We run a transfer press that carries oiled sheet panels between dies on two feed bars.
Scooping fingers let panels slip at our new pace, so we need a pneumatic clamp finger: a gripper that holds a panel by its edge.

1. Quantity: 24 a year.
2. Panel: 0.8 mm steel, friction about 0.1 when oiled. Fingers work in pairs or fours on opposite edges. One finger's share is 0.3 kg at 2 g.
3. Access: the flat edge is free for 30 mm above and 15 mm below. It may arrive 3 mm high. The mouth must open at least 12 mm.
4. Position: the panel's top face is held 74 mm above the adapter face, with its edge against a stop.
5. Adapter: four M8 cap screws from below, up to grade 12.9. Measured rearward from the panel edge and to the right of the grip line, facing the panel, they stand at (54.5, 9), (54.5, 49), (131.5, -74) and (131.5, 6) mm. Two diagonal screws have 10 mm hollow dowels, 3.5 mm proud.
6. A spare must return to the same grip point within 0.3 mm, without resetting.
7. Air: 5 bar, with faults to 10 bar, in two 4 mm tubes from the rear. The bar carries the valves, which hold their state when power fails.
8. Closing time: 0.1 s at most.
9. Size: within 265 mm long, 205 mm wide and 150 mm high. Mass: 2 kg at most.
10. Handling at die changes: 100 N down on the foremost tip and 200 N forward on the air connections, without lasting bend.
11. Surroundings: oil mist, press shock and vibration.
12. Faces that wear on the panel must be replaceable without welding.

**Design reasoning**

**What the panel asks of the grip**

One finger's share is 0.3 kg at 2 g, or 5.9 N. Two oily faces with friction 0.1 need a squeeze of 5.9 / (2 x 0.1) = 29 N. Teeth would need far more force to bite, so I use broad faces and friction. Along the arm, the stops of opposite fingers hold the panel, so friction mainly has to work sideways.

**Which jaw moves**

The brief fixes the panel's top face, so the upper jaw is fixed and the lower one rises to it. A moving upper jaw would make the underside the reference instead.

The cylinder could stand upright over the jaw. With its clevis and rod end it measures 77.5 mm between pins. Starting above the arm floor at 80 mm, it would pass the 150 mm height limit, and below the panel there is only 74 mm. It therefore lies along the arm and rocks a bell crank: pulling the rod in raises the lower jaw.

**Cylinder and lever**

The drive pin stands 23 mm above the pivot, and the middle of the grip lies 27 mm ahead of it. A 16 mm bore with an 8 mm rod pulls 0.5 x π/4 x (16² - 8²) = 75 N at 5 bar. With the jaw shut, its arm is 20.2 mm, so the torque is 1.5 N m and the force at the pads 56 N. I count on 50 N after friction. That holds 10 N, or 1.7 times the need. A 12 mm bore with a 6 mm rod would pull 42 N and hold only 5.6 N, which is too little.

The jaw swings 24 degrees to the panel, using 9.2 mm of the 10 mm stroke. The panel therefore stops the jaw before the piston bottoms. Without a panel, the pads meet at 9.7 mm.

The drive pin follows an arc and drops 1.6 mm. A fixed cylinder would need a slotted hole, with line contact that wears. This one swings about 2.3 degrees on a bought rear clevis, so every joint stays round. The shut cylinder clears the arm floor by 0.9 mm; a drive pin 2 mm lower would make it touch.

**Pins and bushes**

The jaw turns on a hardened 6 mm pin in a sintered bronze bush 10 mm long. At 5 bar the bush carries about 90 N, or 1.5 MPa. Its ends stand 2 mm out of the lever on each side and guide it between cheeks 10.3 mm apart. The 5 mm drive pin runs in a wrapped bush 5 mm long, at 75 / 25 = 3 MPa. All three pins are bought, each with a head and one retaining ring.

**The mouth**

The open mouth measures 15.4 mm at the tip. The upper pad has 8 mm of flat over the panel, then turns up 35 degrees. Beside it, a 5 mm rod turned up 20 degrees leads in a lifted edge. With 100 N on its tip, the rod bends over 24.7 mm at 100 x 24.7 / 12.3 = 201 MPa. S355 leaves a fair margin there; S235 would leave little.

The seat is a piece of 16 mm steel angle, its top leg sawn to 13 mm. A gusset ties it to the pivot fork. Both pads are 3 mm mild steel, each on one M3 countersunk screw. They are to be case-hardened, which the model doesn't call for yet.

The panel also rubs on the edge stop and the rod, so neither can be welded to the seat. A 3 mm plate of S355 on the seat's front leg stops the panel edge on both sides of the pads, from 6.25 mm off the grip line. The rod is welded into this plate, and two more M3 countersunk screws, set lower than the panel, hold the pair. With 100 N on the rod's tip, the back of the plate sees 100 x 27.7 = 2770 N mm. If only the 9.5 mm of plate centred on the rod carry this, they bend at 6 x 2770 / (9.5 x 3²) = 194 MPa. The plate pries about its lower edge, 5 mm under the screws, and pulls the nearer one with 2770 / 5 x 20 / 16 = 693 N, or 138 MPa.

**From the adapter up to 74 mm**

The arm is a 3 mm channel, 38 mm wide, with 1.5 mm of air on each side of the 29 mm cylinder. The upper pad hangs 3 mm under the level of its underside, so the arm must stand at 77 mm. Three 25 mm square tubes on 2 mm boss flanges give exactly that at the front. At the rear stand one tube, a 3 mm base plate and a folded post 47 mm high.

A single rear post would leave the grip 124 mm ahead of its support. The front stack cuts that to 46 mm and uses the front pair of screws. A casting could combine these pieces, but 24 a year do not justify a pattern, and its interfaces would still need machining. I choose a weldment of sawn tube and laser-cut, bent S235, with tabs in slots to locate the post, the hose bracket and the cylinder lug. The steel is oiled.

**Making spares agree**

Tubes and welds scatter too much for a repeatable grip point. The four bosses are therefore turned with stock on their soles. After welding they are faced, bored and tapped in one set-up, measured from the upper pad's seat. Each gets a 10 H7 dowel seat 4 mm deep, positioned within 0.05 mm. The pivot fork and cylinder lug are reamed after welding too. The stop plate's thickness sets the panel edge, so it is cut from 4 mm sheet, and the rod's end is set 1 mm inside its back. Once the rod is welded in, this back is ground to leave 3 mm within 0.05 mm.

**Air lines**

Two elbows on top of the cylinder feed hoses that run down beside the arm to bulkhead unions, where the bar's tubes plug in from the rear. A tug on the bar's tubes then loads the bracket and not the swinging cylinder. The bracket is 6 mm thick. With 200 N at its top, its 14 mm foot sees 200 x 49 / 84 = 117 MPa; a 4 mm plate would reach 263 MPa and bend. The finger carries no electrical parts.

**Assembly and service**

1. Weld the rear foot with its plate, post and bracket. Weld the arm with its fork, lug, seat and front stack, then join the two.
2. Machine the interfaces and oil the frame. Weld the guide rod into the stop plate, grind its back, and screw on first this plate, then the upper pad.
3. Press the bushes into the lever, screw on the lower pad, and hang the jaw on its pivot pin.
4. Lower the cylinder in, with clevis, rod-end fork and elbows fitted, and pin it.
5. Turn the rod by its flats until the pads meet with stroke to spare, then lock its nut.
6. Fit the unions and push the hoses home.

The lower pad comes off with one screw; the open mouth leaves about 14 mm above its head, so it takes a short-arm key. For the upper pad, the jaw must first come out by its two pins. The stop plate and its rod are one spare: with two screws out at the front, they lift off upward past the pads.

**Check against the brief**

- Quantity, 24 a year: met; no piece needs a mould or die of its own. Not costed.
- Panel share, 0.3 kg at 2 g: met by calculation, 10 N against 5.9 N. The friction of the actual oil is to be tested.
- Access: met. The finger reaches about 25 mm in above the panel, where 30 mm are free, and 12 mm below, where 15 mm are free. It opens 15.4 mm against the 12 mm asked. Both lead-ins rise more than 4 mm.
- Top face at 74 mm, edge on a stop: met, at 77 - 3 = 74 mm and with the stop plate behind the edge.
- Adapter: the four holes stand where the brief puts them, but their strength isn't shown. A fully tightened 12.9 screw, at about 31 kN, puts 213 MPa on the wall round the dowel seat. That is only 9% below the 235 MPa yield, and oily threads raise the pull at the same torque. Before release, the bosses must change to S355, or a safe torque must be worked out and agreed with the buyer.
- Spare within 0.3 mm: to be tested on the first two frames.
- Air: met for cylinder, elbows, unions and the two hoses of 4 x 2.5 mm tube, all ordered for 10 bar. The check valve still to be added at the closing port must be ordered for the same pressure.
- Closing in 0.1 s: 9.2 mm at 200 mm/s takes 0.05 s; to be tested with the bar's throttles and the check valve.
- Size: about 239 x 185 x 133 mm without the check valve. Length and width are met, against 265 and 205 mm; the height is to be checked against 150 mm with the valve on the cylinder.
- Mass: met by estimate, about 1.7 kg of the 2 kg allowed, which leaves 0.3 kg for the check valve.
- Handling: rod, stop plate and bracket hold by calculation. The rod's fixing, the seat behind it and the thin plate round the bracket's foot are to be tested.
- Oil, shock and vibration: to be tested. Screws have thread lock, lock washers or a lock nut. The linkage has no cover.
- Replaceable faces: met. Both pads are screwed on, and so is the stop plate with its guide rod.

The jaw holds only under pressure, so a burst closing hose drops the panel. I don't accept that: before release, a pilot-operated check valve must be added to lock the air in right at the cylinder's closing port. Its height, its effect on the closing time and a way to vent it by hand have to be worked out. The model doesn't have this valve yet.

Some weak spots stay open. A panel held by one finger alone can prise the jaw open at roughly 0.45 N m, and turns in its own plane at far less. The buyer is still to be asked whether a panel can hang on one finger when another misses; if so, the finger needs a larger bore and wider pads. The pads lie flat only on 0.8 mm sheet.

design.py (build123d, millimetres) builds the pieces and their assembly, and ends with product, the parts list, where each made piece names the folder of its shop programs. Its other words: bodies: what moves as one, the first standing still; joins: how the copies of a body hold; joints: a tree, each at 0 in the pose drawn; stops: copies that meet at the end of a range; loops: pins that close a linkage; cables: drawn only; order: each copy with the way it comes from, and how far; show: about six seconds of the product at work; stands: false if it is held, hung or bolted down; mounted: what a wall, door or bench holds; part_of: the larger machine; yearly: how many are made in a year; spec: the ratings, loads, sizes and flows of such a product; drives: what moves each axis; tools: tool points with their payload; tolerances: datums, sizes and fits that matter, by piece. Part 1 of 2:

FILE: design.py
"""Pneumatic clamp finger for the feed bar of a transfer press.

A compact air cylinder swings on a clevis in a channel arm. Pulling its rod in rocks a bell crank,
whose tongue rises and pinches the panel against a fixed pad. x runs along the arm toward the rear,
y = 0 is the arm's middle plane, and x = 0 is the front of the tube stack.
"""

import math

from build123d import *


# Stock
SHEET = 3
BEND_R = 3
TUBE, TUBE_WALL, TUBE_R = 25, 2, 2.5
TAB_H, TAB_PLAY = 2.5, 0.2  # tabs that locate welded pieces in slots

# Feet
STACK_Y = -21  # near end of the two cross tubes
STACK_LEN = 100
TOP_TUBE_LEN = 28
FRONT_BOSS_PITCH, REAR_BOSS_PITCH = 40, 80  # four bosses under the feet bolt to the feed bar's adapter
SOLE, BOSS_FLANGE = 2, 20  # their flanges, faced to one plane after welding
BOSS_HOLE, BOSS_PLAY, BOSS_LEN, BOSS_THREAD = 17, 0.1, 18, 8  # M8, for cap screws up to grade 12.9
DOWEL_D, DOWEL_DEEP = 10, 4  # H7, for a hollow dowel 10 x 8.4 round the bolt; the adapter has two, set diagonally

# Base plate and post
PLATE_X, PLATE_Y = 77, -106  # near front corner
PLATE_LEN, PLATE_WIDE, LIP_H = 95, 144, 11
PLATE_TOP = SOLE + TUBE + SHEET
POST_X, POST_LEN = 78, 44
POST_TAB = 28  # under the near leg
TACK_R = 2.5  # the tack welds at the corners of its legs
LABEL_X, LABEL_Y = 139, -90
LABEL_LEN, LABEL_WIDE, LABEL_T, LABEL_R = 33, 7, 0.5, 1

# Arm
ARM_Z = SOLE + 3 * TUBE  # underside
ARM_X, ARM_LEN, ARM_WIDE, ARM_H = -26, 160, 38, 18
ARM_FLOOR = ARM_Z + SHEET
POST_H = ARM_Z - PLATE_TOP
BEVEL_ANGLE = 23  # the flanges rise from the floor at the nose
BEVEL_LEN = (ARM_H - SHEET) / math.tan(math.radians(BEVEL_ANGLE))
SLOT_WIDE = 9  # the jaw's way through the floor

# Linkage
PIVOT_X, PIVOT_Z = -18.5, ARM_Z - 6
DRIVE_X, DRIVE_Z = -19.5, ARM_Z + 17  # drive pin, jaw open; high enough for the cylinder to swivel clear of the floor
PANEL = 0.8  # the sheet that this finger is built for
SWING = 24  # from open until both pads lie flat on the panel
TILT = 5  # of the cylinder, jaw open
PIVOT_D, PIN_D, PIN_PLAY = 6, 5, 0.03
PIN_CHAMFER = 0.4
LEAD_IN = 0.3  # at the mouths of reamed holes

# Pivot fork, about the pivot
FORK_FRONT, FORK_REAR, FORK_UNDER, FORK_WIDE = 6.5, 17.5, 7.5, 18
FORK_GAP, FORK_THROAT, FORK_BEVEL = 10.3, 13, 2
FORK_TOP = ARM_Z - PIVOT_Z
KEY_WIDE = SLOT_WIDE - TAB_PLAY  # a key on its web fills the end of the arm's slot
SLOT_LEN = PIVOT_X + FORK_REAR - ARM_X

# Jaw, about the pivot, as it stands when shut on the panel
JAW_T, JAW_EDGE = 6, 0.7
JAW_TIP, JAW_STEP, JAW_THROAT = 35.5, 23, 12.5  # ahead of the pivot
JAW_TOP, JAW_UNDER = 27, 12.5
JAW_BROW, JAW_BACK, JAW_HEEL = 4, 15.5, 7.5  # behind the pivot
JAW_CHIN = 21  # where the underside starts to rise to the tip
THROAT_DROP, TIP_H = 2.5, 2
GRIP_Z = ARM_Z - SHEET  # face of the upper pad, which lies under the seat's top leg
GRIP_RISE = GRIP_Z - PANEL - PIVOT_Z  # the lower pad's face above the pivot
TONGUE_TOP = GRIP_RISE - SHEET
HEEL_H, HEEL_LEN, HEEL_PLAY = 1.5, 2, 0.1  # a shoulder behind the lower pad keeps it from turning
JAW_PAD_LEN, JAW_PAD_WIDE = JAW_TIP - JAW_STEP, 10
JAW_PAD_AT = (JAW_TIP + JAW_STEP) / 2
CUT_PITCH, CUT_DEEP = 2.5, 0.4  # cross-cut at 90 degrees to drain the panel's oil; the lands stay broad
PIVOT_BUSH_D, PIVOT_BUSH_LEN = 10, 10  # ISO 2795 sintered bush; it stands out on both sides and its ends guide the jaw
DRIVE_BUSH_D, DRIVE_BUSH_LEN = 7, 5  # ISO 3547 wrapped bush
BUSH_GRIP = 0.03  # both are sold this much over their H7 seats

# Each pad is a wear part, on one countersunk screw to ISO 10642
PAD_SCREW_D, PAD_SCREW_LEN, PAD_SCREW_HEAD, PAD_SCREW_HOLE = 3, 6, 6.72, 3.4
HEAD_UNDER = 0.2  # the lower one's head lies this far under the gripping face

# Seat: the fixed jaw
ANGLE, ANGLE_LEN, ANGLE_Y = 16, 45, -9
STOP_X = ARM_X - ANGLE  # the panel's edge rests here, against the stop plate
ANGLE_X = STOP_X + SHEET  # the front leg stands behind that plate
TOP_LEG = ARM_X - ANGLE_X  # sawn shorter by the plate's thickness
NOTCH_DEEP, NOTCH_Y, CUT_R = 4, 11, 3.5  # the top leg's notch for the lever, and for the tongue on the arm's nose that locates the seat
PAD_X, PAD_WIDE, PAD_PLAY = -30.5, 10, 0.2  # the pad's tail and its play in the front leg
PAD_FLAT, PAD_R, PAD_KICK, PAD_NOSE = 19.5, 6, 35, 7
PAD_SCREW_AT = 4.5  # from the tail
WINDOW_WIDE, WINDOW_TOP = 12.5, 5.5  # the tongue's way through the front leg
STOP_H, STOP_TOP = 9, 5  # the stop lip on the near side of the pads, and the top leg over it
STOP_RISE = 3  # the stop plate stands this far over the seat, to close round the guide rod
STOP_SCREWS = [(15, -11), (31, -11)]  # y, and height from the seat's top; their heads lie lower than the panel
GUIDE_D, GUIDE_Y, GUIDE_LIFT = 5, 11, 0.1  # the rod stands just over the grip plane, high on the seat, for a flat panel
GUIDE_Z = GRIP_Z + GUIDE_LIFT + GUIDE_D / 2
GUIDE_HOLE = 5.1  # through the stop plate
GUIDE_FLAT, GUIDE_R, GUIDE_KICK, GUIDE_NOSE, GUIDE_CHAMFER = 17, 8, 20, 8.5, 1
GUSSET_H, GUSSET_TOE, GUSSET_SNIPE = 11, 3, 3  # under the angle, flush with the pivot fork's far cheek
GUSSET_LEN = PIVOT_X - FORK_FRONT - ANGLE_X - SHEET

# Rod-end fork, about the drive pin
KNUCKLE_NOSE, KNUCKLE_TAIL, KNUCKLE_WIDE, KNUCKLE_H = 5.5, 15.5, 16, 12
KNUCKLE_GAP, KNUCKLE_THROAT, KNUCKLE_BEVEL = 6.5, 7.5, 3

# Compact cylinder 16 x 10, from its front face rearward
BORE, STROKE, ROD_D = 16, 10, 8
BODY, BODY_LEN, BODY_BEVEL = 29, 28.5, 2.5
RIB_WIDE, RIB_H = 11, 3
GROOVE_D, GROOVE_MOUTH, GROOVE_PITCH, GROOVE_DEEP = 4, 2, 7, 2.2
FIX_PITCH, FIX_D, FIX_CORE, FIX_DEEP = 20, 4, 3.3, 11  # four M4 at each end
FIX_SINK, FIX_SINK_DEEP = 6.5, 4
PORTS, PORT_D, PORT_DEEP = (7.5, 24), 5, 5  # M5 x 0.8
ROD_OUT, ROD_FLATS, ROD_FLATS_LEN = 13.5, 6, 3  # shoulder ahead of the body, rod out
STUD_D, STUD_LEN = 6, 12  # M6 x 1
STUD_IN = 7  # in the fork; turning the rod by its flats sets this 1 mm either way
BODY_FROM_PIN = KNUCKLE_TAIL - STUD_IN + STUD_LEN + ROD_OUT  # front face behind the drive pin, rod out
ORIFICE, ORIFICE_OFF = 1.2, (0.8, 1.6)
MOUTH_D, MOUTH_DEEP = 19, 4.5  # seat of the collar
RING_AT, RING_T, RING_GROOVE, RING_WIDE = 1, 1, 20, 2  # DIN 472 19 x 1
COLLAR_END, COLLAR_RELIEF = 9, 1.4
SPACER_T, MAGNET_T, MAGNET_BORE, PISTON_T = 1.5, 2, 9, 4
SPIGOT_D, PISTON_BOSS_D, PISTON_BOSS = 5, 10, 0.6
CORD, SEAL_DEEP, SEAL_WIDE = 1.2, 1, 1.6  # the three seals and their grooves
ROD_SEAL_AT, GASKET_AT = 3.8, 6.1
SLIDE_PLAY = 0.06
PISTON_AT = COLLAR_END + SPACER_T + MAGNET_T
PISTON_SEAL_AT = PISTON_AT + (PISTON_T - PISTON_BOSS) / 2

# Rear clevis and its lug
CLEVIS_REACH, CLEVIS_T, CLEVIS_PLATE, CLEVIS_CORNER = 15, 3, 27, 3.5
EAR_R, EAR_ROOT, EAR_GAP, EAR_WIDE = 6, 16, 6.5, 12
SCREW_LEN, SCREW_HOLE = 14, 4.5
LOCK_WASHER_D, LOCK_WASHER_T = 7, 1.2  # DIN 7980 M4
LINK_LEN = BODY_FROM_PIN + BODY_LEN + CLEVIS_REACH
LUG_X = DRIVE_X + LINK_LEN * math.cos(math.radians(TILT))
LUG_Z = DRIVE_Z + LINK_LEN * math.sin(math.radians(TILT))
LUG_T, LUG_R, LUG_TAB = 6, 6.5, 8

# Headed hinge pins: diameter, width of the fork, length under the head, groove diameter and ring thickness to DIN 6799
PIVOT_PIN = (PIVOT_D, FORK_WIDE, 21, 4, 0.7)
DRIVE_PIN = (PIN_D, KNUCKLE_WIDE, 19.5, 3.2, 0.6)
CLEVIS_PIN = (PIN_D, EAR_WIDE, 14, 3.2, 0.6)
PIN_COLLAR, PIN_HEAD_T = 1.5, 1.5  # the heads, on the far side
RING_PLAY, GROOVE_PLAY = 0.15, 0.05

# Air
HOSE_D, AIR_BORE = 4, 2.5
ELBOW_D, ELBOW_HEX, ELBOW_HEX_H, ELBOW_THREAD = 10, 8, 3.5, 4.5
PORT_SEAL_T = 0.5  # sealing washer under each elbow, as squeezed
ELBOW_AXIS, ELBOW_REACH, ELBOW_TURN = 10.5, 15, 50
SOCKET_DEEP, RELEASE_D, RELEASE_T = 12, 8, 1.5  # push-in socket and its release ring
BRACKET_X, BRACKET_Y, BRACKET_WIDE, BRACKET_H, BRACKET_R = 136, 26, 24, 49, 3  # hose bracket
BRACKET_T, BRACKET_FOOT, BRACKET_KNEE = 6, 14, 14  # cut back beside the plate's far lip
BRACKET_TAB = 8
BRACKET_TAB_AT = (BRACKET_FOOT - BRACKET_WIDE) / 2
UNION_HEIGHTS, UNION_HOLE = (37, 17), 12.4
UNION_D, UNION_HEX, UNION_HEX_T, PANEL_NUT_T = 12, 14, 4, 2  # M12 x 1
UNION_FRONT, UNION_REAR = 12.5, 15.5  # its two mouths, from the hexagon's seat
STAR_D, STAR_T, STAR_TEETH = 16, 0.5, 12  # tooth washer under its nut
BAR = 5  # working pressure
GRIP = 50  # N on the panel, after friction
PAD_REACH = PIVOT_X - PAD_X + PAD_FLAT  # from the pivot to the front of the upper pad's flat
GRIP_ARM = (JAW_STEP + PAD_REACH) / 2
THUMB, HAND = 100, 200  # N, on the tips and on the frame
PULL = round(BAR / 10 * math.pi / 4 * (BORE**2 - ROD_D**2))  # N, closing the jaw

LOW = (Align.CENTER, Align.CENTER, Align.MIN)
HIGH = (Align.CENTER, Align.CENTER, Align.MAX)


def turned(point, degrees):
    """A point of the side view, turned nose up about the origin."""
    c, s = math.cos(math.radians(degrees)), math.sin(math.radians(degrees))
    return point[0] * c + point[1] * s, point[1] * c - point[0] * s


def linkage(swing):
    """The rod's travel, the cylinder's swivel and the rod's arm about the pivot, with the jaw that far from open."""
    x, z = turned(CRANK, swing)
    run, rise = LUG_X - PIVOT_X - x, LUG_Z - PIVOT_Z - z
    length = math.hypot(run, rise)
    return LINK_LEN - length, math.degrees(math.atan2(rise, run)) - TILT, (z * run - x * rise) / length


CRANK = (DRIVE_X - PIVOT_X, DRIVE_Z - PIVOT_Z)
DRIVE_HOLE = turned(CRANK, SWING)
_, _, CLAMP_ARM = linkage(SWING)
FULL_SWING = SWING + math.degrees(PANEL / PAD_REACH)  # with no panel, until the pads meet
TRAVEL, SWIVEL, _ = linkage(FULL_SWING)  # the rest of the stroke is reserve
FULL_GRIP = round(2 * PULL * CLAMP_ARM / JAW_STEP)  # N at the lower pad's heel, at the cylinder's full 10 bar

# Outlines as corners: x, y, radius
JAW_OUTLINE = [  # as cut, before the lower pad's seat is milled
    (-JAW_TIP, TONGUE_TOP + HEEL_H, 0),
    (-JAW_TIP, TONGUE_TOP - TIP_H, 0),
    (-JAW_CHIN, -JAW_UNDER, 20),
    (JAW_HEEL, -JAW_UNDER, 9),
    (JAW_BACK, JAW_TOP, 5),
    (JAW_BROW, JAW_TOP, 1.5),
    (-JAW_THROAT, -THROAT_DROP, 3),
    (HEEL_LEN - JAW_STEP + TONGUE_TOP + HEEL_H + THROAT_DROP, -THROAT_DROP, 3),
    (HEEL_LEN - JAW_STEP, TONGUE_TOP + HEEL_H, 0),
]
FORK_OUTLINE = [  # over the key
    (-FORK_FRONT, FORK_TOP + TAB_H, 0),
    (-FORK_FRONT, FORK_BEVEL - FORK_UNDER, 0),
    (FORK_BEVEL - FORK_FRONT, -FORK_UNDER, 0),
    (FORK_REAR, -FORK_UNDER, 0),
    (FORK_REAR, FORK_TOP + TAB_H, 0),
]
KNUCKLE_OUTLINE = [
    (KNUCKLE_BEVEL - KNUCKLE_NOSE, KNUCKLE_H / 2, 0),
    (-KNUCKLE_NOSE, KNUCKLE_H / 2 - KNUCKLE_BEVEL, 0),
    (-KNUCKLE_NOSE, KNUCKLE_BEVEL - KNUCKLE_H / 2, 0),
    (KNUCKLE_BEVEL - KNUCKLE_NOSE, -KNUCKLE_H / 2, 0),
    (KNUCKLE_TAIL, -KNUCKLE_H / 2, 0),
    (KNUCKLE_TAIL, KNUCKLE_H / 2, 0),
]
GUSSET_OUTLINE = [
    (0, 0, 0),
    (GUSSET_SNIPE - GUSSET_LEN, 0, 0),
    (-GUSSET_LEN, -GUSSET_SNIPE, 0),
    (-GUSSET_LEN, -GUSSET_SNIPE - GUSSET_TOE, 0),
    (-GUSSET_TOE, -GUSSET_H, 0),
    (0, -GUSSET_H, 0),
]
BRACKET_OUTLINE = [
    (-BRACKET_WIDE / 2, 0, 0),
    (BRACKET_TAB_AT - BRACKET_TAB / 2, 0, 0),
    (BRACKET_TAB_AT - BRACKET_TAB / 2, -TAB_H, 0),
    (BRACKET_TAB_AT + BRACKET_TAB / 2, -TAB_H, 0),
    (BRACKET_TAB_AT + BRACKET_TAB / 2, 0, 0),
    (BRACKET_FOOT - BRACKET_WIDE / 2, 0, 0),
    (BRACKET_WIDE / 2, BRACKET_KNEE, BRACKET_R),
    (BRACKET_WIDE / 2, BRACKET_H, BRACKET_R),
    (-BRACKET_WIDE / 2, BRACKET_H, BRACKET_R),
]
TONGUE_OUTLINE = [(0, SLOT_WIDE / 2, 0), (0, NOTCH_Y, 0), (-NOTCH_DEEP, NOTCH_Y, CUT_R), (-NOTCH_DEEP, SLOT_WIDE / 2, 0)]
NOTCH_OUTLINE = [  # cut from the seat's top leg, in z (along the angle) and x (along the leg)
    (-2 * CUT_R, STOP_TOP, 0),
    (-PAD_WIDE / 2 - ANGLE_Y, STOP_TOP, CUT_R),
    (-PAD_WIDE / 2 - ANGLE_Y, TOP_LEG - NOTCH_DEEP, 0),
    (NOTCH_Y - ANGLE_Y, TOP_LEG - NOTCH_DEEP, CUT_R),
    (NOTCH_Y - ANGLE_Y, ANGLE + 2 * CUT_R, 0),
    (-2 * CUT_R, ANGLE + 2 * CUT_R, 0),
]
STOP_OUTLINE = [  # y, and height from the seat's top; open downward, so that the plate lifts off past the pads
    (ANGLE_Y, STOP_RISE, 0),
    (ANGLE_Y, -STOP_H, 0),
    (-WINDOW_WIDE / 2, -STOP_H, 0),
    (-WINDOW_WIDE / 2, -WINDOW_TOP, 0),
    (-(PAD_WIDE + PAD_PLAY) / 2, -WINDOW_TOP, 0),
    (-(PAD_WIDE + PAD_PLAY) / 2, PAD_PLAY - SHEET, 0),
    ((PAD_WIDE + PAD_PLAY) / 2, PAD_PLAY - SHEET, 0),
    ((PAD_WIDE + PAD_PLAY) / 2, -WINDOW_TOP, 0),
    (WINDOW_WIDE / 2, -WINDOW_TOP, 0),
    (WINDOW_WIDE / 2, -ANGLE, 0),
    (ANGLE_Y + ANGLE_LEN, -ANGLE, 0),
    (ANGLE_Y + ANGLE_LEN, STOP_RISE, 0),
]

# Slots for tabs, in each piece's own plan: x, y, length, width
PLATE_MIDDLE = PLATE_Y + PLATE_WIDE / 2
PLATE_SLOTS = [
    (POST_X + POST_LEN / 2 - PLATE_X, (SHEET - ARM_WIDE) / 2 - PLATE_MIDDLE, POST_TAB + TAB_PLAY, SHEET + TAB_PLAY),
    (BRACKET_X + BRACKET_T / 2 - PLATE_X, BRACKET_Y + BRACKET_TAB_AT - PLATE_MIDDLE, BRACKET_T + TAB_PLAY, BRACKET_TAB + TAB_PLAY),
]
ARM_SLOTS = [(LUG_X - ARM_X, 0, LUG_TAB + TAB_PLAY, LUG_T + TAB_PLAY)]

# Steps cut across the seat's front leg: from and to along the angle, and what is left of the leg
LEG_STEPS = [
    (0, -ANGLE_Y, STOP_H),
    (-ANGLE_Y - WINDOW_WIDE / 2, -ANGLE_Y + WINDOW_WIDE / 2, WINDOW_TOP),
    (-ANGLE_Y - (PAD_WIDE + PAD_PLAY) / 2, -ANGLE_Y + (PAD_WIDE + PAD_PLAY) / 2, SHEET),
]
SEAT_SCREW = (PAD_X - PAD_SCREW_AT - ANGLE_X, 0, -ANGLE_Y)
SEAT_TAPS = [(0, -z, y - ANGLE_Y) for y, z in STOP_SCREWS]


def outline(corners):
    """A flat face through corners, each rounded by its radius."""
    with BuildSketch(mode=Mode.PRIVATE) as sketch:
        Polygon(*[c[:2] for c in corners], align=None)
        for x, y, r in corners:
            if r:
                fillet(sketch.vertices().sort_by_distance((x, y, 0))[0], r)
    return sketch.sketch


# ---------------------------------------------------------------- welded frame


def square_tube(length, boss_pitch=0):
    """A tube along y, on z = 0, with holes for two bosses in its underside."""
    with BuildPart() as tube:
        with BuildSketch(Plane.XZ):
            with Locations((0, TUBE / 2)):
                RectangleRounded(TUBE, TUBE, TUBE_R)
                RectangleRounded(TUBE - 2 * TUBE_WALL, TUBE - 2 * TUBE_WALL, TUBE_R - TUBE_WALL, mode=Mode.SUBTRACT)
        extrude(amount=length / 2, both=True)
        if boss_pitch:
            with GridLocations(0, boss_pitch, 1, 2):
                Hole(BOSS_HOLE / 2, 2 * TUBE_WALL)
    return tube.part


def make_front_foot_tube():
    return square_tube(STACK_LEN, FRONT_BOSS_PITCH)


def make_middle_tube():
    return square_tube(STACK_LEN)


def make_top_tube():
    return square_tube(TOP_TUBE_LEN)


def make_rear_foot_tube():
    return square_tube(PLATE_WIDE, REAR_BOSS_PITCH)


def make_foot_boss():
    """Its sole lies on z = 0, and its spigot stands up into the tube."""
    with BuildPart() as boss:
        Cylinder((BOSS_HOLE - BOSS_PLAY) / 2, BOSS_LEN, align=LOW)
        chamfer(boss.faces().sort_by(Axis.Z)[-1].edges(), PIN_CHAMFER)
        Cylinder(BOSS_FLANGE / 2, SOLE, align=LOW)
        with Locations(Plane.YX):
            Hole(BOSS_THREAD / 2)
            CounterSinkHole(DOWEL_D / 2, DOWEL_D / 2 + LEAD_IN, DOWEL_DEEP, 90)
    return boss.part


def bent_channel(length, width, height, slots=()):
    """Sheet bent to a U, open upward, from x = 0, with slots in its floor."""
    with BuildPart() as channel:
        with BuildSketch(Plane.YZ) as section:
            Rectangle(width, height, align=(Align.CENTER, Align.MIN))
            with Locations((0, SHEET)):
                Rectangle(width - 2 * SHEET, height, align=(Align.CENTER, Align.MIN), mode=Mode.SUBTRACT)
            outer, inner, _ = section.vertices().group_by(Axis.Y)
            fillet(outer, BEND_R + SHEET)
            fillet([section.vertices().sort_by_distance(v)[0] for v in inner], BEND_R)
        extrude(amount=length)
        for x, y, along, across in slots:
            with Locations((x, y, 0)):
                Box(along, across, SHEET, align=LOW, mode=Mode.SUBTRACT)
    return channel.part


def make_base_plate():
    return bent_channel(PLATE_LEN, PLATE_WIDE, LIP_H, PLATE_SLOTS)


def make_post():
    blank = bent_channel(POST_LEN, ARM_WIDE, POST_H)
    with BuildPart() as post:
        add(blank)
        with Locations((POST_LEN / 2, (ARM_WIDE - SHEET) / 2, POST_H)):
            Box(POST_TAB, SHEET, TAB_H, align=LOW)
    return post.part


def make_tack_weld():
    """A bead in the corner between a floor at z = 0 and a wall at y = 0."""
    with BuildPart() as tack:
        Sphere(TACK_R)
        Box(2 * TACK_R, TACK_R, TACK_R, align=(Align.CENTER, Align.MAX, Align.MIN), mode=Mode.INTERSECT)
    return tack.part


def make_arm_channel():
    blank, tongue = bent_channel(ARM_LEN, ARM_WIDE, ARM_H, ARM_SLOTS), outline(TONGUE_OUTLINE)
    with BuildPart() as arm:
        add(blank)
        with BuildSketch(Plane.XZ):  # both flanges are bevelled down to the nose
            Polygon((0, SHEET), (BEVEL_LEN, ARM_H), (0, ARM_H), align=None)
        extrude(amount=ARM_WIDE, both=True, mode=Mode.SUBTRACT)
        with BuildSketch():
            Rectangle(2 * SLOT_LEN, SLOT_WIDE)
        extrude(amount=SHEET, mode=Mode.SUBTRACT)
        extrude(tongue, amount=SHEET, dir=(0, 0, 1))
    return arm.part


def fork(corners, width, gap, throat, pin):
    """A forked block with its pin along z; the gap opens toward -x."""
    side = outline(corners)
    with BuildPart() as block:
        extrude(side, amount=width / 2, both=True)
        with Locations((throat, 0, 0)):
            Box(4 * width, 2 * width, gap, align=(Align.MAX, Align.CENTER, Align.CENTER), mode=Mode.SUBTRACT)
        with Locations(Plane.XY.offset(width / 2), Plane.YX.offset(width / 2)):
            CounterSinkHole(pin / 2, pin / 2 + LEAD_IN, width / 2, 90)
    return block.part


def make_pivot_fork():
    blank = fork(FORK_OUTLINE, FORK_WIDE, FORK_GAP, FORK_THROAT, PIVOT_D)
    with BuildPart() as block:
        add(blank)
        with Locations(*[(0, FORK_TOP, side * (KEY_WIDE + FORK_WIDE) / 2) for side in (-1, 1)]):  # the shoulders beside the key
            Box(2 * FORK_REAR, TAB_H, FORK_WIDE, align=(Align.CENTER, Align.MIN, Align.CENTER), mode=Mode.SUBTRACT)
    return block.part


def make_cylinder_lug():
    with BuildPart() as lug:
        with BuildSketch():
            Circle(LUG_R)
            Rectangle(2 * LUG_R, LUG_Z - ARM_FLOOR, align=(Align.CENTER, Align.MAX))
            Rectangle(LUG_TAB, LUG_Z - ARM_FLOOR + TAB_H, align=(Align.CENTER, Align.MAX))
        extrude(amount=LUG_T)
        with Locations(Plane.XY.offset(LUG_T), Plane.YX):
            CounterSinkHole(PIN_D / 2, PIN_D / 2 + LEAD_IN, LUG_T, 90)
    return lug.part


def make_seat_angle():
    """Stock angle along z: the top leg lies along x; the front leg, along y, backs the stop plate on both sides of the pads."""
    notch = Plane.ZX * outline(NOTCH_OUTLINE)
    with BuildPart() as seat:
        with BuildSketch():
            Rectangle(TOP_LEG, SHEET, align=Align.MIN)
            Rectangle(SHEET, ANGLE, align=Align.MIN)
        extrude(amount=ANGLE_LEN)
        extrude(notch, amount=SHEET, both=True, mode=Mode.SUBTRACT)
        for start, end, left in LEG_STEPS:
            with Locations((0, left, start)):
                Box(SHEET, ANGLE, end - start, align=Align.MIN, mode=Mode.SUBTRACT)
        with Locations(Plane(SEAT_SCREW, z_dir=(0, -1, 0))):
            Hole(PAD_SCREW_D / 2, SHEET)  # M3, for the upper pad
        with Locations(*[Plane(spot, z_dir=(-1, 0, 0)) for spot in SEAT_TAPS]):
            Hole(PAD_SCREW_D / 2, SHEET)  # M3, for the stop plate
    return seat.part


def make_stop_plate():
    """Stops the panel's edge with its face on z = 0, and carries the guide rod; both are replaced as one."""
    face = outline(STOP_OUTLINE)
    with BuildPart() as plate:
        extrude(face, amount=SHEET, dir=(0, 0, 1))
        with Locations((GUIDE_Y, GUIDE_Z - ARM_FLOOR, SHEET)):
            Hole(GUIDE_HOLE / 2)
        with Locations(*[Plane((y, z, 0), z_dir=(0, 0, -1)) for y, z in STOP_SCREWS]):
            CounterSinkHole(PAD_SCREW_HOLE / 2, PAD_SCREW_HEAD / 2 + HEAD_UNDER, SHEET, 90)
    return plate.part


def make_seat_gusset():
    side = outline(GUSSET_OUTLINE)
    with BuildPart() as gusset:
        extrude(side, amount=SHEET, dir=(0, 0, 1))
    return gusset.part


def make_upper_pad():
    """The fixed gripping face, along +x, with a nose turned up to lead the panel in."""
    with BuildPart() as pad:
        with BuildLine() as middle:
            Line((0, 0), (PAD_FLAT, 0))
            bend = JernArc((PAD_FLAT, 0), (1, 0), PAD_R + SHEET / 2, PAD_KICK)
            Line(bend @ 1, bend @ 1 + (bend % 1) * PAD_NOSE)
        with BuildSketch(Plane.YZ):
            Rectangle(SHEET, PAD_WIDE)
        sweep(path=middle.line)
        with Locations(Plane((PAD_SCREW_AT, -SHEET / 2, 0), z_dir=(0, -1, 0))):
            CounterSinkHole(PAD_SCREW_HOLE / 2, PAD_SCREW_HEAD / 2, SHEET, 90)
    return pad.part


def make_guide_rod():
    """Rides over the panel beside the upper pad: it leads a lifted edge down into the jaw, and keeps it from flapping."""
    with BuildPart() as rod:
        with BuildLine() as middle:
            Line((0, 0), (GUIDE_FLAT, 0))
            bend = JernArc((GUIDE_FLAT, 0), (1, 0), GUIDE_R, GUIDE_KICK)
            Line(bend @ 1, bend @ 1 + (bend % 1) * GUIDE_NOSE)
        with BuildSketch(Plane.YZ):
            Circle(GUIDE_D / 2)
        sweep(path=middle.line)
        chamfer([e for f in rod.faces().filter_by(GeomType.PLANE) for e in f.edges()], GUIDE_CHAMFER)
    return rod.part


def make_hose_bracket():
    face = outline(BRACKET_OUTLINE)
    with BuildPart() as bracket:
        extrude(face, amount=BRACKET_T)
        with Locations(*[(0, h, BRACKET_T) for h in UNION_HEIGHTS]):
            Hole(UNION_HOLE / 2)
    return bracket.part


def make_label_plate():
    with BuildPart() as label:
        with BuildSketch():
            RectangleRounded(LABEL_LEN, LABEL_WIDE, LABEL_R)
        extrude(amount=LABEL_T)
    return label.part


# ---------------------------------------------------------------- linkage


def make_jaw_lever():
    side = outline(JAW_OUTLINE)
    with BuildPart() as jaw:
        extrude(side, amount=JAW_T)
        chamfer(jaw.faces().sort_by(Axis.Z)[-1].edges(), JAW_EDGE)  # the far side's edges are only deburred
        for (x, y), d in (((0, 0), PIVOT_BUSH_D), (DRIVE_HOLE, DRIVE_BUSH_D)):
            with Locations((x, y, JAW_T)):
                CounterSinkHole(d / 2, d / 2 + LEAD_IN, JAW_T, 90)
        with Locations((HEEL_PLAY - JAW_STEP, TONGUE_TOP, 0)):  # the lower pad's seat
            Box(JAW_TIP, HEEL_H, JAW_T, align=(Align.MAX, Align.MIN, Align.MIN), mode=Mode.SUBTRACT)
        with Locations(Plane((-JAW_PAD_AT, TONGUE_TOP, JAW_T / 2), z_dir=(0, 1, 0))):
            Hole(PAD_SCREW_D / 2, JAW_UNDER)  # M3
    return jaw.part


def grooves(width):
    """Where the grooves lie across that width, both edges included."""
    return [k * CUT_PITCH - width / 2 for k in range(round(width / CUT_PITCH) + 1)]


def make_jaw_pad():
    with BuildPart() as pad:
        Box(JAW_PAD_LEN, JAW_PAD_WIDE, SHEET, align=LOW)
        for plane, width in ((Plane.XZ, JAW_PAD_LEN), (Plane.YZ, JAW_PAD_WIDE)):
            with BuildSketch(plane):
                with Locations(*[(at, SHEET) for at in grooves(width)]):
                    RegularPolygon(CUT_DEEP, 4)
            extrude(amount=JAW_PAD_LEN, both=True, mode=Mode.SUBTRACT)
        with Locations((0, 0, SHEET)):
            CounterSinkHole(PAD_SCREW_HOLE / 2, PAD_SCREW_HEAD / 2 + HEAD_UNDER, SHEET, 90)
    return pad.part


def make_rod_end_fork():
    blank = fork(KNUCKLE_OUTLINE, KNUCKLE_WIDE, KNUCKLE_GAP, KNUCKLE_THROAT, PIN_D)
    with BuildPart() as knuckle:
        add(blank)
        with Locations(Plane.YZ.offset(KNUCKLE_TAIL)):
            Hole(STUD_D / 2, KNUCKLE_TAIL - KNUCKLE_THROAT)  # M6, for the rod
    return knuckle.part


# ---------------------------------------------------------------- the bought cylinder: along z, rod toward -z, ports toward +y


def ring(bore, outside, length, edge=0):
    with BuildPart() as part:
        Cylinder(outside / 2, length, align=LOW)
        Hole(bore / 2)
        if edge:
            chamfer(part.edges().filter_by(GeomType.CIRCLE), edge)
    return part.part


def make_cylinder_body():
    top = BODY / 2 + RIB_H
    with BuildPart() as body:
        with BuildSketch() as section:
            Rectangle(BODY, BODY)
            chamfer(section.vertices(), BODY_BEVEL)
            Rectangle(RIB_WIDE, top, align=(Align.CENTER, Align.MIN))
            chamfer(section.vertices().group_by(Axis.Y)[-1], RIB_H / 6)
            with PolarLocations(BODY / 2 - GROOVE_DEEP, 3, 180, 270):  # switch grooves on three sides
                with GridLocations(0, GROOVE_PITCH, 1, 2):
                    Circle(GROOVE_D / 2, mode=Mode.SUBTRACT)
                    Rectangle(GROOVE_D, GROOVE_MOUTH, align=(Align.MIN, Align.CENTER), mode=Mode.SUBTRACT)
        extrude(amount=BODY_LEN)
        Cylinder(BORE / 2, PISTON_AT + PISTON_T + STROKE, align=LOW, mode=Mode.SUBTRACT)
        Cylinder(MOUTH_D / 2, MOUTH_DEEP, align=LOW, mode=Mode.SUBTRACT)
        with Locations((0, 0, RING_AT)):
            Cylinder(RING_GROOVE / 2, RING_T, align=LOW, mode=Mode.SUBTRACT)
        with Locations(Plane.XY.offset(BODY_LEN), Plane.YX):
            with GridLocations(FIX_PITCH, FIX_PITCH, 2, 2):
                CounterBoreHole(FIX_D / 2, FIX_SINK / 2, FIX_SINK_DEEP, FIX_DEEP)
                Hole(FIX_CORE / 2)
        for port, off in zip(PORTS, ORIFICE_OFF):
            with Locations(Plane((0, top, port), z_dir=(0, 1, 0))):
                Cylinder(PORT_D / 2, PORT_DEEP, align=HIGH, mode=Mode.SUBTRACT)
            with Locations(Plane((0, top, port + off), z_dir=(0, 1, 0))):
                Cylinder(ORIFICE / 2, top, align=HIGH, mode=Mode.SUBTRACT)
    return body.part


def make_cylinder_collar():
    face, r, relief = RING_AT + RING_T, BORE / 2, COLLAR_END - COLLAR_RELIEF
    with BuildPart() as collar:
        with BuildSketch(Plane.XZ):
            Polygon((0, face), (MOUTH_D / 2, face), (MOUTH_D / 2, MOUTH_DEEP), (r, MOUTH_DEEP), (r, relief), (r - SEAL_DEEP, relief), (r - SEAL_DEEP, COLLAR_END), (0, COLLAR_END), align=None)
            with Locations((r, GASKET_AT)):
                Rectangle(2 * SEAL_DEEP, SEAL_WIDE, mode=Mode.SUBTRACT)
            with Locations((0, ROD_SEAL_AT)):
                Rectangle(ROD_D + 2 * SEAL_DEEP, SEAL_WIDE, mode=Mode.SUBTRACT)
        revolve(axis=Axis.Z)
        Hole((ROD_D + SLIDE_PLAY) / 2)
    return collar.part


def make_cylinder_snap_ring():
    inner = RING_GROOVE / 2 - RING_WIDE
    with BuildPart() as snap:
        with BuildSketch():
            Circle(RING_GROOVE / 2)
            Circle(inner, mode=Mode.SUBTRACT)
            Rectangle(RING_WIDE, RING_GROOVE, align=(Align.CENTER, Align.MAX), mode=Mode.SUBTRACT)
            with PolarLocations(inner, 2, 252, 72):  # plier lugs
                Circle(0.7 * RING_WIDE)
                Circle(0.3 * RING_WIDE, mode=Mode.SUBTRACT)
        extrude(amount=RING_T)
    return snap.part


def seal(groove_middle):
    with BuildPart() as part:
        Torus(groove_middle / 2, CORD / 2)
    return part.part


def make_rod_seal():
    return seal(ROD_D + SEAL_DEEP)


def make_collar_gasket():
    return seal(BORE - SEAL_DEEP)


def make_piston_seal():
    return seal(BORE - SEAL_DEEP)


def make_piston_rod():
    with BuildPart() as rod:
        with Locations((0, 0, -ROD_OUT)):
            Cylinder(ROD_D / 2, ROD_OUT + COLLAR_END, align=LOW)
            Cylinder(STUD_D / 2, STUD_LEN, align=HIGH)
            with GridLocations(0, ROD_FLATS + ROD_D, 1, 2):
                Box(ROD_D, ROD_D, ROD_FLATS_LEN, align=LOW, mode=Mode.SUBTRACT)
        Cylinder(SPIGOT_D / 2, PISTON_AT + PISTON_T, align=LOW)
        chamfer(rod.faces().sort_by(Axis.Z)[0].edges(), 0.6)
    return rod.part


def make_piston():
    with BuildPart() as piston:
        Cylinder((BORE - SLIDE_PLAY) / 2, PISTON_T - PISTON_BOSS, align=LOW)
        with Locations((0, 0, PISTON_SEAL_AT - PISTON_AT)):
            Cylinder(BORE / 2, SEAL_WIDE, mode=Mode.SUBTRACT)
        Cylinder(BORE / 2 - SEAL_DEEP, PISTON_T - PISTON_BOSS, align=LOW)
        Cylinder(PISTON_BOSS_D / 2, PISTON_T, align=LOW)
        Hole(SPIGOT_D / 2)
    return piston.part


def make_magnet_spacer():
    with BuildPart() as spacer:
        Cylinder((BORE - SEAL_DEEP / 2) / 2, SPACER_T, align=LOW)
        Cylinder(MAGNET_BORE / 2, SPACER_T + MAGNET_T, align=LOW)
        Hole(SPIGOT_D / 2)
    return spacer.part


def make_piston_magnet():
    return ring(MAGNET_BORE, BORE - SEAL_DEEP / 2, MAGNET_T)


def make_rear_clevis():
    with BuildPart() as clevis:
        with BuildSketch(Plane.YZ):
            Polygon((-EAR_ROOT / 2, 0), (EAR_ROOT / 2, 0), (EAR_R, CLEVIS_REACH - EAR_R), (EAR_R, CLEVIS_REACH), (-EAR_R, CLEVIS_REACH), (-EAR_R, CLEVIS_REACH - EAR_R), align=None)
            with Locations((0, CLEVIS_REACH)):
                Circle(EAR_R)
                Circle(PIN_D / 2, mode=Mode.SUBTRACT)
        extrude(amount=EAR_WIDE / 2, both=True)
        Box(EAR_GAP, BODY, 2 * CLEVIS_REACH, align=LOW, mode=Mode.SUBTRACT)
        with BuildSketch():
            RectangleRounded(CLEVIS_PLATE, CLEVIS_PLATE, CLEVIS_CORNER)
            with GridLocations(FIX_PITCH, FIX_PITCH, 2, 2):
                Circle(SCREW_HOLE / 2, mode=Mode.SUBTRACT)
        extrude(amount=CLEVIS_T)
    return clevis.part


# ---------------------------------------------------------------- bought fittings and standard parts


def make_elbow_stud():
    with BuildPart() as stud:
        with BuildSketch():
            RegularPolygon(ELBOW_HEX / 2, 6, major_radius=False)
        extrude(amount=ELBOW_HEX_H)
        Cylinder(PORT_D / 2, ELBOW_THREAD, align=HIGH)
        chamfer(stud.faces().sort_by(Axis.Z)[0].edges(), 0.5)
        Cylinder(PORT_D / 2, 2 * ELBOW_HEX_H, align=LOW)  # the body swivels on this
        Hole(AIR_BORE / 2)
    return stud.part


def make_elbow_body():
    with BuildPart() as body:  # one solid with its release ring; grab ring and O-rings left out
        with Locations((0, 0, ELBOW_HEX_H)):
            Cylinder(ELBOW_D / 2 - 0.3, ELBOW_AXIS - ELBOW_HEX_H, align=LOW)
        with BuildSketch(Plane.XY.offset(ELBOW_AXIS), mode=Mode.PRIVATE) as half:
            Rectangle(ELBOW_REACH - RELEASE_T, ELBOW_D / 2, align=Align.MIN)
            Circle(ELBOW_D / 2)
            with Locations((ELBOW_REACH, 0)):
                Rectangle(2 * RELEASE_T, RELEASE_D / 2, align=(Align.MAX, Align.MIN))
            split(bisect_by=Plane.ZX)
        revolve(half.sketch, Axis((0, 0, ELBOW_AXIS), (1, 0, 0)))
        Cylinder(PORT_D / 2, 2 * ELBOW_HEX_H, align=LOW, mode=Mode.SUBTRACT)
        Cylinder(AIR_BORE / 2, ELBOW_AXIS + 1, align=LOW, mode=Mode.SUBTRACT)
        with Locations(Plane((ELBOW_REACH, 0, ELBOW_AXIS), z_dir=(1, 0, 0))):
            CounterBoreHole(AIR_BORE / 2 - 0.1, HOSE_D / 2 + 0.1, SOCKET_DEEP, ELBOW_REACH)
    return body.part


def make_port_sealing_washer():
    return ring(PORT_D, ELBOW_HEX, PORT_SEAL_T)


def make_bulkhead_union():
    """Its hexagon seats on z = 0; the thread runs on toward +z."""
    length = UNION_FRONT + UNION_REAR
    with BuildPart() as union:  # one solid with its release rings; grab rings and O-rings left out
        with Locations((0, 0, length / 2 - UNION_FRONT)):
            Cylinder(UNION_D / 2, length - 2 * RELEASE_T)
            Cylinder(RELEASE_D / 2, length)
        with BuildSketch():
            RegularPolygon(UNION_HEX / 2, 6, major_radius=False)
        extrude(amount=-UNION_HEX_T)
        with Locations(Plane.XY.offset(UNION_REAR), Plane.YX.offset(UNION_FRONT)):
            CounterBoreHole(AIR_BORE / 2, HOSE_D / 2 + 0.1, SOCKET_DEEP, length / 2)
    return union.part


def hex_nut(d, across, height):
    with BuildPart() as nut:
        Cylinder(across / math.sqrt(3), height, align=LOW)
        chamfer(nut.edges().filter_by(GeomType.CIRCLE), across / 20)
        with BuildSketch():
            RegularPolygon(across / 2, 6, major_radius=False)
            Circle(d / 2, mode=Mode.SUBTRACT)
        extrude(amount=height, mode=Mode.INTERSECT)
    return nut.part


def make_union_nut():
    return hex_nut(UNION_D, UNION_HEX, PANEL_NUT_T)


def make_tooth_washer():
    with BuildPart() as washer:  # its twisted teeth are drawn pressed flat
        with BuildSketch():
            Circle(STAR_D / 2)
            Circle(UNION_D / 2 + 0.1, mode=Mode.SUBTRACT)
            with PolarLocations(UNION_D / 2, STAR_TEETH):
                Rectangle((STAR_D - UNION_D) / 2, 3 * STAR_T, mode=Mode.SUBTRACT)
        extrude(amount=STAR_T)
    return washer.part


def make_rod_lock_nut():
    return hex_nut(STUD_D, 10, 3)  # ISO 4035 M6


def make_clevis_screw():
    with BuildPart() as screw:  # ISO 4762 M4
        Cylinder(7 / 2, 4, align=LOW)
        Cylinder(FIX_D / 2, SCREW_LEN, align=HIGH)
        chamfer([screw.faces().sort_by(Axis.Z)[k].edge() for k in (0, -1)], 0.4)
        with BuildSketch(Plane.XY.offset(4)):
            RegularPolygon(3 / 2, 6, major_radius=False)
        extrude(amount=-2.2, mode=Mode.SUBTRACT)
    return screw.part


def make_lock_washer():
    with BuildPart() as washer:
        Cylinder(LOCK_WASHER_D / 2, LOCK_WASHER_T, align=LOW)
        Hole(FIX_D / 2 + 0.1)
        with Locations(Location((LOCK_WASHER_D / 2, 0, LOCK_WASHER_T / 2), (30, 0, 0))):  # the slanting split
            Box(LOCK_WASHER_D / 2, 0.25, 4 * LOCK_WASHER_T, mode=Mode.SUBTRACT)
    return washer.part


def make_pad_screw():
    with BuildPart() as screw:  # ISO 10642 M3
        Cylinder(PAD_SCREW_D / 2, PAD_SCREW_LEN, align=HIGH)
        chamfer(screw.faces().sort_by(Axis.Z)[0].edges(), 0.3)
        Cone(PAD_SCREW_D / 2, PAD_SCREW_HEAD / 2, (PAD_SCREW_HEAD - PAD_SCREW_D) / 2, align=HIGH)
        with BuildSketch():
            RegularPolygon(2 / 2, 6, major_radius=False)
        extrude(amount=-1.3, mode=Mode.SUBTRACT)
    return screw.part


def hinge_pin(d, fork_width, length, groove_d, ring_t):
    """Its head lies outside one cheek of a fork about z = 0; the groove for its ring lies outside the other."""
    with BuildPart() as pin:
        with Locations((0, 0, -fork_width / 2 - RING_PLAY)):
            Cylinder((d - PIN_PLAY) / 2, length, align=LOW)
            Cylinder(d / 2 + PIN_COLLAR, PIN_HEAD_T, align=HIGH)
        chamfer([pin.faces().sort_by(Axis.Z)[k].edge() for k in (0, -1)], PIN_CHAMFER)
        with Locations((0, 0, fork_width / 2 + RING_PLAY)):
            Cylinder(d / 2, ring_t + GROOVE_PLAY, align=LOW, mode=Mode.SUBTRACT)
            Cylinder(groove_d / 2, ring_t + GROOVE_PLAY, align=LOW)
    return pin.part


def make_pivot_pin():
    return hinge_pin(*PIVOT_PIN)


def make_drive_pin():
    return hinge_pin(*DRIVE_PIN)


def make_clevis_pin():
    return hinge_pin(*CLEVIS_PIN)


def e_clip(groove, outside, thickness):
    """DIN 6799, open toward +x."""
    with BuildPart() as clip:
        with BuildSketch():
            Circle(outside / 2)
            Circle(groove / 2, mode=Mode.SUBTRACT)
            Polygon((0, -0.42 * groove), (groove / 2, -0.42 * groove), (outside / 2, -0.6 * groove), (outside / 2, 0.6 * groove), (groove / 2, 0.42 * groove), (0, 0.42 * groove), align=None, mode=Mode.SUBTRACT)
            with PolarLocations(groove / 2, 2, 115, 260):
                Circle(groove / 4, mode=Mode.SUBTRACT)
        extrude(amount=thickness)
    return clip.part


def make_pivot_ring():
    return e_clip(PIVOT_PIN[3], 9, PIVOT_PIN[4])


def make_pin_ring():
    return e_clip(DRIVE_PIN[3], 7, DRIVE_PIN[4])


def make_pivot_bush():
    return ring(PIVOT_D, PIVOT_BUSH_D + BUSH_GRIP, PIVOT_BUSH_LEN, LEAD_IN)


def make_drive_bush():
    return ring(PIN_D, DRIVE_BUSH_D + BUSH_GRIP, DRIVE_BUSH_LEN, LEAD_IN)


# ---------------------------------------------------------------- places

SIDE = Rot(90, 0, 0)  # a side view drawn in x and y stands up, with its z toward -y
PIVOT = Pos(PIVOT_X, 0, PIVOT_Z) * SIDE
JAW = PIVOT * Rot(0, 0, SWING)
DRIVE = Pos(DRIVE_X, 0, DRIVE_Z) * SIDE * Rot(0, 0, TILT)
LUG = Pos(LUG_X, 0, LUG_Z) * SIDE
CYLINDER = DRIVE * Pos(BODY_FROM_PIN, 0, 0) * Rot(0, 90, 0)
CLEVIS = CYLINDER * Pos(0, 0, BODY_LEN)
JAW_PAD = JAW * Pos(-JAW_PAD_AT, TONGUE_TOP, 0) * Rot(-90, 0, 0)
PAD_SCREWS = [Pos(PAD_X - PAD_SCREW_AT, 0, GRIP_Z) * Rot(180, 0, 0), JAW_PAD * Pos(0, 0, SHEET - HEAD_UNDER)]
PAD_SCREWS += [Pos(STOP_X + HEAD_UNDER, y, ARM_FLOOR + z) * Rot(0, -90, 0) for y, z in STOP_SCREWS]  # the stop plate's two
FRONT_FOOT = Pos(TUBE / 2, STACK_Y + STACK_LEN / 2, SOLE)
REAR_FOOT = Pos(PLATE_X + TUBE / 2, PLATE_MIDDLE, SOLE)
BOSSES = [foot * Pos(0, side * pitch / 2, -SOLE) for foot, pitch in ((FRONT_FOOT, FRONT_BOSS_PITCH), (REAR_FOOT, REAR_BOSS_PITCH)) for side in (-1, 1)]
TACKS = [Pos(POST_X + POST_LEN / 2, 0, PLATE_TOP) * Rot(0, 0, turn) * Pos(end * (POST_LEN / 2 - TACK_R), -ARM_WIDE / 2, 0) for turn in (0, 180) for end in (-1, 1)]
ELBOWS = [CYLINDER * Pos(0, BODY / 2 + RIB_H + PORT_SEAL_T, port) * Rot(-90, 0, 0) * Rot(0, 0, ELBOW_TURN - 90) for port in PORTS]
UNIONS = [Pos(BRACKET_X, BRACKET_Y, PLATE_TOP + h) * Rot(0, 90, 0) for h in UNION_HEIGHTS]
FIXINGS = [CLEVIS * spot * Pos(0, 0, CLEVIS_T) for spot in GridLocations(FIX_PITCH, FIX_PITCH, 2, 2)]


def ring_place(at, pin, opening):
    """The retaining ring in a pin's groove, open toward that angle of the side view."""
    return at * Pos(0, 0, pin[1] / 2 + RING_PLAY + GROOVE_PLAY / 2) * Rot(0, 0, opening)


def point(place, x=0, y=0, z=0):
    return [round(v, 4) for v in (place * Pos(x, y, z)).position]


def way(place, x=0, y=0, z=0):
    return [round(v, 6) for v in (place * Pos(x, y, z)).position - place.position]

if __name__ == "__main__":
    boss, screw, lock_washer, pad_screw = make_foot_boss(), make_clevis_screw(), make_lock_washer(), make_pad_screw()
    tack, pin_ring, port_seal = make_tack_weld(), make_pin_ring(), make_port_sealing_washer()
    elbow_stud, elbow_body, union, union_nut = make_elbow_stud(), make_elbow_body(), make_bulkhead_union(), make_union_nut()
    tooth_washer = make_tooth_washer()
    assembly = Compound(children=[
        REAR_FOOT * make_rear_foot_tube(),  # Rear foot tube-1
        Pos(PLATE_X, PLATE_MIDDLE, SOLE + TUBE) * make_base_plate(),  # Base plate-1
        Pos(POST_X, 0, ARM_Z) * Rot(180, 0, 0) * make_post(),  # Post-1
        *[place * tack for place in TACKS],  # Tack weld
        Pos(BRACKET_X, BRACKET_Y, PLATE_TOP) * Rot(0, 0, 90) * SIDE * make_hose_bracket(),  # Hose bracket-1
        Pos(LABEL_X, LABEL_Y, PLATE_TOP) * make_label_plate(),  # Label plate-1
        FRONT_FOOT * make_front_foot_tube(),  # Front foot tube-1
        FRONT_FOOT * Pos(0, 0, TUBE) * make_middle_tube(),  # Middle tube-1
        Pos(TOP_TUBE_LEN / 2, (TUBE - ARM_WIDE) / 2, ARM_Z - TUBE) * Rot(0, 0, 90) * make_top_tube(),  # Top tube-1
        *[place * boss for place in BOSSES],  # Foot boss
        Pos(ARM_X, 0, ARM_Z) * make_arm_channel(),  # Arm channel-1
        PIVOT * make_pivot_fork(),  # Pivot fork-1
        LUG * Pos(0, 0, -LUG_T / 2) * make_cylinder_lug(),  # Cylinder lug-1
        Pos(ANGLE_X, ANGLE_Y, ARM_FLOOR) * Rot(-90, 0, 0) * make_seat_angle(),  # Seat angle-1
        PIVOT * Pos(-FORK_FRONT, FORK_TOP, -FORK_WIDE / 2) * make_seat_gusset(),  # Seat gusset-1
        Pos(PAD_X, 0, GRIP_Z + SHEET / 2) * Rot(0, 0, 180) * SIDE * make_upper_pad(),  # Upper jaw pad-1
        Pos(STOP_X, 0, ARM_FLOOR) * Rot(0, 0, 90) * SIDE * make_stop_plate(),  # Stop plate-1
        Pos(ANGLE_X, GUIDE_Y, GUIDE_Z) * Rot(0, 0, 180) * SIDE * make_guide_rod(),  # Guide rod-1
        JAW * Pos(0, 0, -JAW_T / 2) * make_jaw_lever(),  # Jaw lever-1
        JAW_PAD * make_jaw_pad(),  # Lower jaw pad-1
        *[place * pad_screw for place in PAD_SCREWS],  # Pad screw, thread lock
        JAW * Pos(0, 0, -PIVOT_BUSH_LEN / 2) * make_pivot_bush(),  # Pivot bush-1
        DRIVE * Pos(0, 0, -DRIVE_BUSH_LEN / 2) * make_drive_bush(),  # Drive bush-1
        PIVOT * make_pivot_pin(),  # Pivot pin-1
        ring_place(PIVOT, PIVOT_PIN, 90) * make_pivot_ring(),  # Pivot ring-1
        DRIVE * make_rod_end_fork(),  # Rod-end fork-1
        DRIVE * Pos(KNUCKLE_TAIL, 0, 0) * Rot(0, 90, 0) * make_rod_lock_nut(),  # Rod lock nut-1
        DRIVE * make_drive_pin(),  # Drive pin-1
        LUG * make_clevis_pin(),  # Clevis pin-1
        *[ring_place(at, pin, -90) * pin_ring for at, pin in ((DRIVE, DRIVE_PIN), (LUG, CLEVIS_PIN))],  # Pin ring
        CYLINDER * make_cylinder_body(),  # Cylinder body-1
        CYLINDER * make_cylinder_collar(),  # Cylinder collar-1
        CYLINDER * Pos(0, 0, RING_AT) * make_cylinder_snap_ring(),  # Cylinder snap ring-1
        CYLINDER * Pos(0, 0, ROD_SEAL_AT) * make_rod_seal(),  # Rod seal-1
        CYLINDER * Pos(0, 0, GASKET_AT) * make_collar_gasket(),  # Collar gasket-1
        CYLINDER * make_piston_rod(),  # Piston rod-1
        CYLINDER * Pos(0, 0, COLLAR_END) * make_magnet_spacer(),  # Magnet spacer-1
        CYLINDER * Pos(0, 0, COLLAR_END + SPACER_T) * make_piston_magnet(),  # Piston magnet-1
        CYLINDER * Pos(0, 0, PISTON_AT) * make_piston(),  # Piston-1
        CYLINDER * Pos(0, 0, PISTON_SEAL_AT) * make_piston_seal(),  # Piston seal-1
        CLEVIS * make_rear_clevis(),  # Rear clevis-1
        *[place * lock_washer for place in FIXINGS],  # Lock washer
        *[place * Pos(0, 0, LOCK_WASHER_T) * screw for place in FIXINGS],  # Clevis screw
        *[place * Pos(0, 0, -PORT_SEAL_T) * port_seal for place in ELBOWS],  # Port sealing washer
        *[place * elbow_stud for place in ELBOWS],  # Elbow stud
        *[place * elbow_body for place in ELBOWS],  # Elbow body
        *[place * union for place in UNIONS],  # Bulkhead union
        *[place * Pos(0, 0, BRACKET_T) * tooth_washer for place in UNIONS],  # Tooth washer
        *[place * Pos(0, 0, BRACKET_T + STAR_T) * union_nut for place in UNIONS],  # Union nut
    ])


# ---------------------------------------------------------------- product

STEEL, STRONG_STEEL = "mild steel S235", "structural steel S355"
DARK, BRIGHT = "#474c44 oiled steel", "#7d8479 oiled steel"
AIR_CYLINDER = "compact air cylinder 16 x 10, double-acting, outside thread M6, 10 bar"
ELBOW = "push-in elbow M5, 4 mm tube, miniature, swivelling, 10 bar"
CYLINDER_CASE = ["Cylinder body-1", "Cylinder collar-1", "Cylinder snap ring-1", "Rod seal-1", "Collar gasket-1"]
CYLINDER_ROD = ["Piston rod-1", "Magnet spacer-1", "Piston magnet-1", "Piston-1", "Piston seal-1"]
REARWARD, FORWARD = way(CYLINDER, z=1), way(CYLINDER, z=-1)
UP, DOWN, NEAR, FAR, FRONT, REAR = [0, 0, 1], [0, 0, -1], [0, -1, 0], [0, 1, 0], [-1, 0, 0], [1, 0, 0]

# Polyurethane tube 4 x 2.5, for 10 bar; the hoses bend no tighter than it allows
# Courses of the two hoses between elbow and union
HOSE_WAYS = [
    [(48, 24, 121), (64, 26, 113), (80, 25, 103), (94, 25, 90), (107, 26, 73)],
    [(64, 23, 124), (80, 32, 110), (88, 33, 90), (93, 31, 67), (103, 28, 52)],
]


def copies(name, count):
    return [f"{name}-{k + 1}" for k in range(count)]


def thread(male, d, pitch, start, end):
    return {"male": male, "d": d, "pitch": pitch, "from": list(start), "to": list(end)}


def bought_pin(pin, grams):
    name = f"headed hinge pin {pin[0]} x {pin[2]}, grip {pin[1] + 2 * RING_PLAY:g}, grooved for a DIN 6799 ring, hardened to 50 HRC and ground"
    return {"bought": name, "material": "steel C45", "finish": "steel", "grams": grams}


def hose(elbow, course, union):
    start = ["cylinder", point(elbow, ELBOW_REACH - SOCKET_DEEP, 0, ELBOW_AXIS), way(elbow, x=1)]
    mouth = ["cylinder", point(elbow, ELBOW_REACH + 2, 0, ELBOW_AXIS), way(elbow, x=1)]
    entry = ["frame", point(union, z=-UNION_FRONT - 2), REAR]
    end = ["frame", point(union, z=SOCKET_DEEP - UNION_FRONT), REAR]
    spots = [Vector(p) for p in (mouth[1], *course, entry[1])]
    between = [["frame", list(p), [round(v, 3) for v in (b - a).normalized()]] for a, p, b in zip(spots, spots[1:], spots[2:])]
    return {"d": HOSE_D, "finish": "red plastic", "through": [start, mouth, *between, entry, end]}


product = {
    "name": "Pneumatic clamp finger gripper for a transfer press",
    "yearly": 24,
    "part_of": "transfer press feed bar",
    "stands": False,
    "mounted": copies("Foot boss", 4),
    "pieces": {
        "Rear foot tube": {"folder": "rear_foot_tube", "material": STEEL, "finish": DARK},
        "Front foot tube": {"folder": "front_foot_tube", "material": STEEL, "finish": DARK},
        "Foot boss": {"folder": "foot_boss", "material": STEEL, "finish": BRIGHT, "threads": [thread(False, BOSS_THREAD, 1.25, (0, 0, DOWEL_DEEP), (0, 0, BOSS_LEN))]},
        "Middle tube": {"folder": "middle_tube", "material": STEEL, "finish": DARK},
        "Top tube": {"folder": "top_tube", "material": STEEL, "finish": DARK},
        "Base plate": {"folder": "base_plate", "material": STEEL, "finish": DARK},
        "Post": {"folder": "post", "material": STEEL, "finish": DARK},
        "Tack weld": {"bought": "TIG filler rod ER70S-6, melted in place as a tack", "material": "mild steel", "finish": BRIGHT, "grams": 0.13},
        "Hose bracket": {"folder": "hose_bracket", "material": STEEL, "finish": DARK},
        "Arm channel": {"folder": "arm_channel", "material": STEEL, "finish": DARK},
        "Cylinder lug": {"folder": "cylinder_lug", "material": STEEL, "finish": DARK},
        "Pivot fork": {"folder": "pivot_fork", "material": STEEL, "finish": BRIGHT},
        "Seat angle": {"folder": "seat_angle", "material": STEEL, "finish": BRIGHT, "threads": [thread(False, PAD_SCREW_D, 0.5, SEAT_SCREW, (SEAT_SCREW[0], SHEET, SEAT_SCREW[2])),
                                                                                             *[thread(False, PAD_SCREW_D, 0.5, spot, (SHEET, *spot[1:])) for spot in SEAT_TAPS]]},
        "Seat gusset": {"folder": "seat_gusset", "material": STEEL, "finish": DARK},
        "Upper jaw pad": {"folder": "upper_pad", "material": STEEL, "finish": BRIGHT},
        "Stop plate": {"folder": "stop_plate", "material": STRONG_STEEL, "finish": BRIGHT},
        "Guide rod": {"folder": "guide_rod", "material": STRONG_STEEL, "finish": BRIGHT},
        "Jaw lever": {"folder": "jaw_lever", "material": STEEL, "finish": BRIGHT,
                      "threads": [thread(False, PAD_SCREW_D, 0.5, (-JAW_PAD_AT, TONGUE_TOP, JAW_T / 2), (-JAW_PAD_AT, TONGUE_TOP - PAD_SCREW_LEN, JAW_T / 2))]},
        "Lower jaw pad": {"folder": "jaw_pad", "material": STEEL, "finish": BRIGHT},
        "Rod-end fork": {"folder": "rod_end_fork", "material": STEEL, "finish": BRIGHT, "threads": [thread(False, STUD_D, 1, (KNUCKLE_TAIL, 0, 0), (KNUCKLE_THROAT, 0, 0))]},
        "Pad screw, thread lock": {"bought": f"ISO10642 M3x{PAD_SCREW_LEN}", "finish": BRIGHT},
        "Pivot pin": bought_pin(PIVOT_PIN, 5.2),
        "Drive pin": bought_pin(DRIVE_PIN, 3.5),
        "Clevis pin": bought_pin(CLEVIS_PIN, 2.6),
        "Label plate": {"folder": "label_plate", "material": "aluminium 5052-H32", "finish": "aluminium"},
        "Cylinder body": {"bought": AIR_CYLINDER, "material": "aluminium", "finish": "#e4e4e8 anodised aluminium", "grams": 38,
                          "threads": [thread(False, FIX_D, 0.7, (x, y, face + inward * FIX_SINK_DEEP), (x, y, face + inward * FIX_DEEP))
                                      for face, inward in ((0, 1), (BODY_LEN, -1)) for x in (-FIX_PITCH / 2, FIX_PITCH / 2) for y in (-FIX_PITCH / 2, FIX_PITCH / 2)]
                          + [thread(False, PORT_D, 0.8, (0, BODY / 2 + RIB_H, z), (0, BODY / 2 + RIB_H - PORT_DEEP, z)) for z in PORTS]},
        "Cylinder collar": {"bought": AIR_CYLINDER, "material": "aluminium", "finish": "aluminium", "grams": 3},
        "Cylinder snap ring": {"bought": AIR_CYLINDER, "material": "spring steel", "finish": "blackened steel", "grams": 0.8},
        "Rod seal": {"bought": AIR_CYLINDER, "material": "rubber NBR", "finish": "black rubber", "grams": 0.05},
        "Collar gasket": {"bought": AIR_CYLINDER, "material": "rubber NBR", "finish": "black rubber", "grams": 0.07},
        "Piston rod": {"bought": AIR_CYLINDER, "material": "stainless steel", "finish": "chrome", "grams": 12.5, "threads": [thread(True, STUD_D, 1, (0, 0, -ROD_OUT), (0, 0, -ROD_OUT - STUD_LEN))]},
        "Magnet spacer": {"bought": AIR_CYLINDER, "material": "aluminium", "finish": "aluminium", "grams": 0.9},
        "Piston magnet": {"bought": AIR_CYLINDER, "material": "ferrite", "finish": "dark grey plastic", "grams": 1},
        "Piston": {"bought": AIR_CYLINDER, "material": "aluminium", "finish": "aluminium", "grams": 1.5},
        "Piston seal": {"bought": AIR_CYLINDER, "material": "rubber NBR", "finish": "black rubber", "grams": 0.07},
        "Rear clevis": {"bought": "double clevis bracket for 16 mm bore, 5 mm pin", "material": "steel", "finish": "#e4e4e8 nickel", "grams": 21},
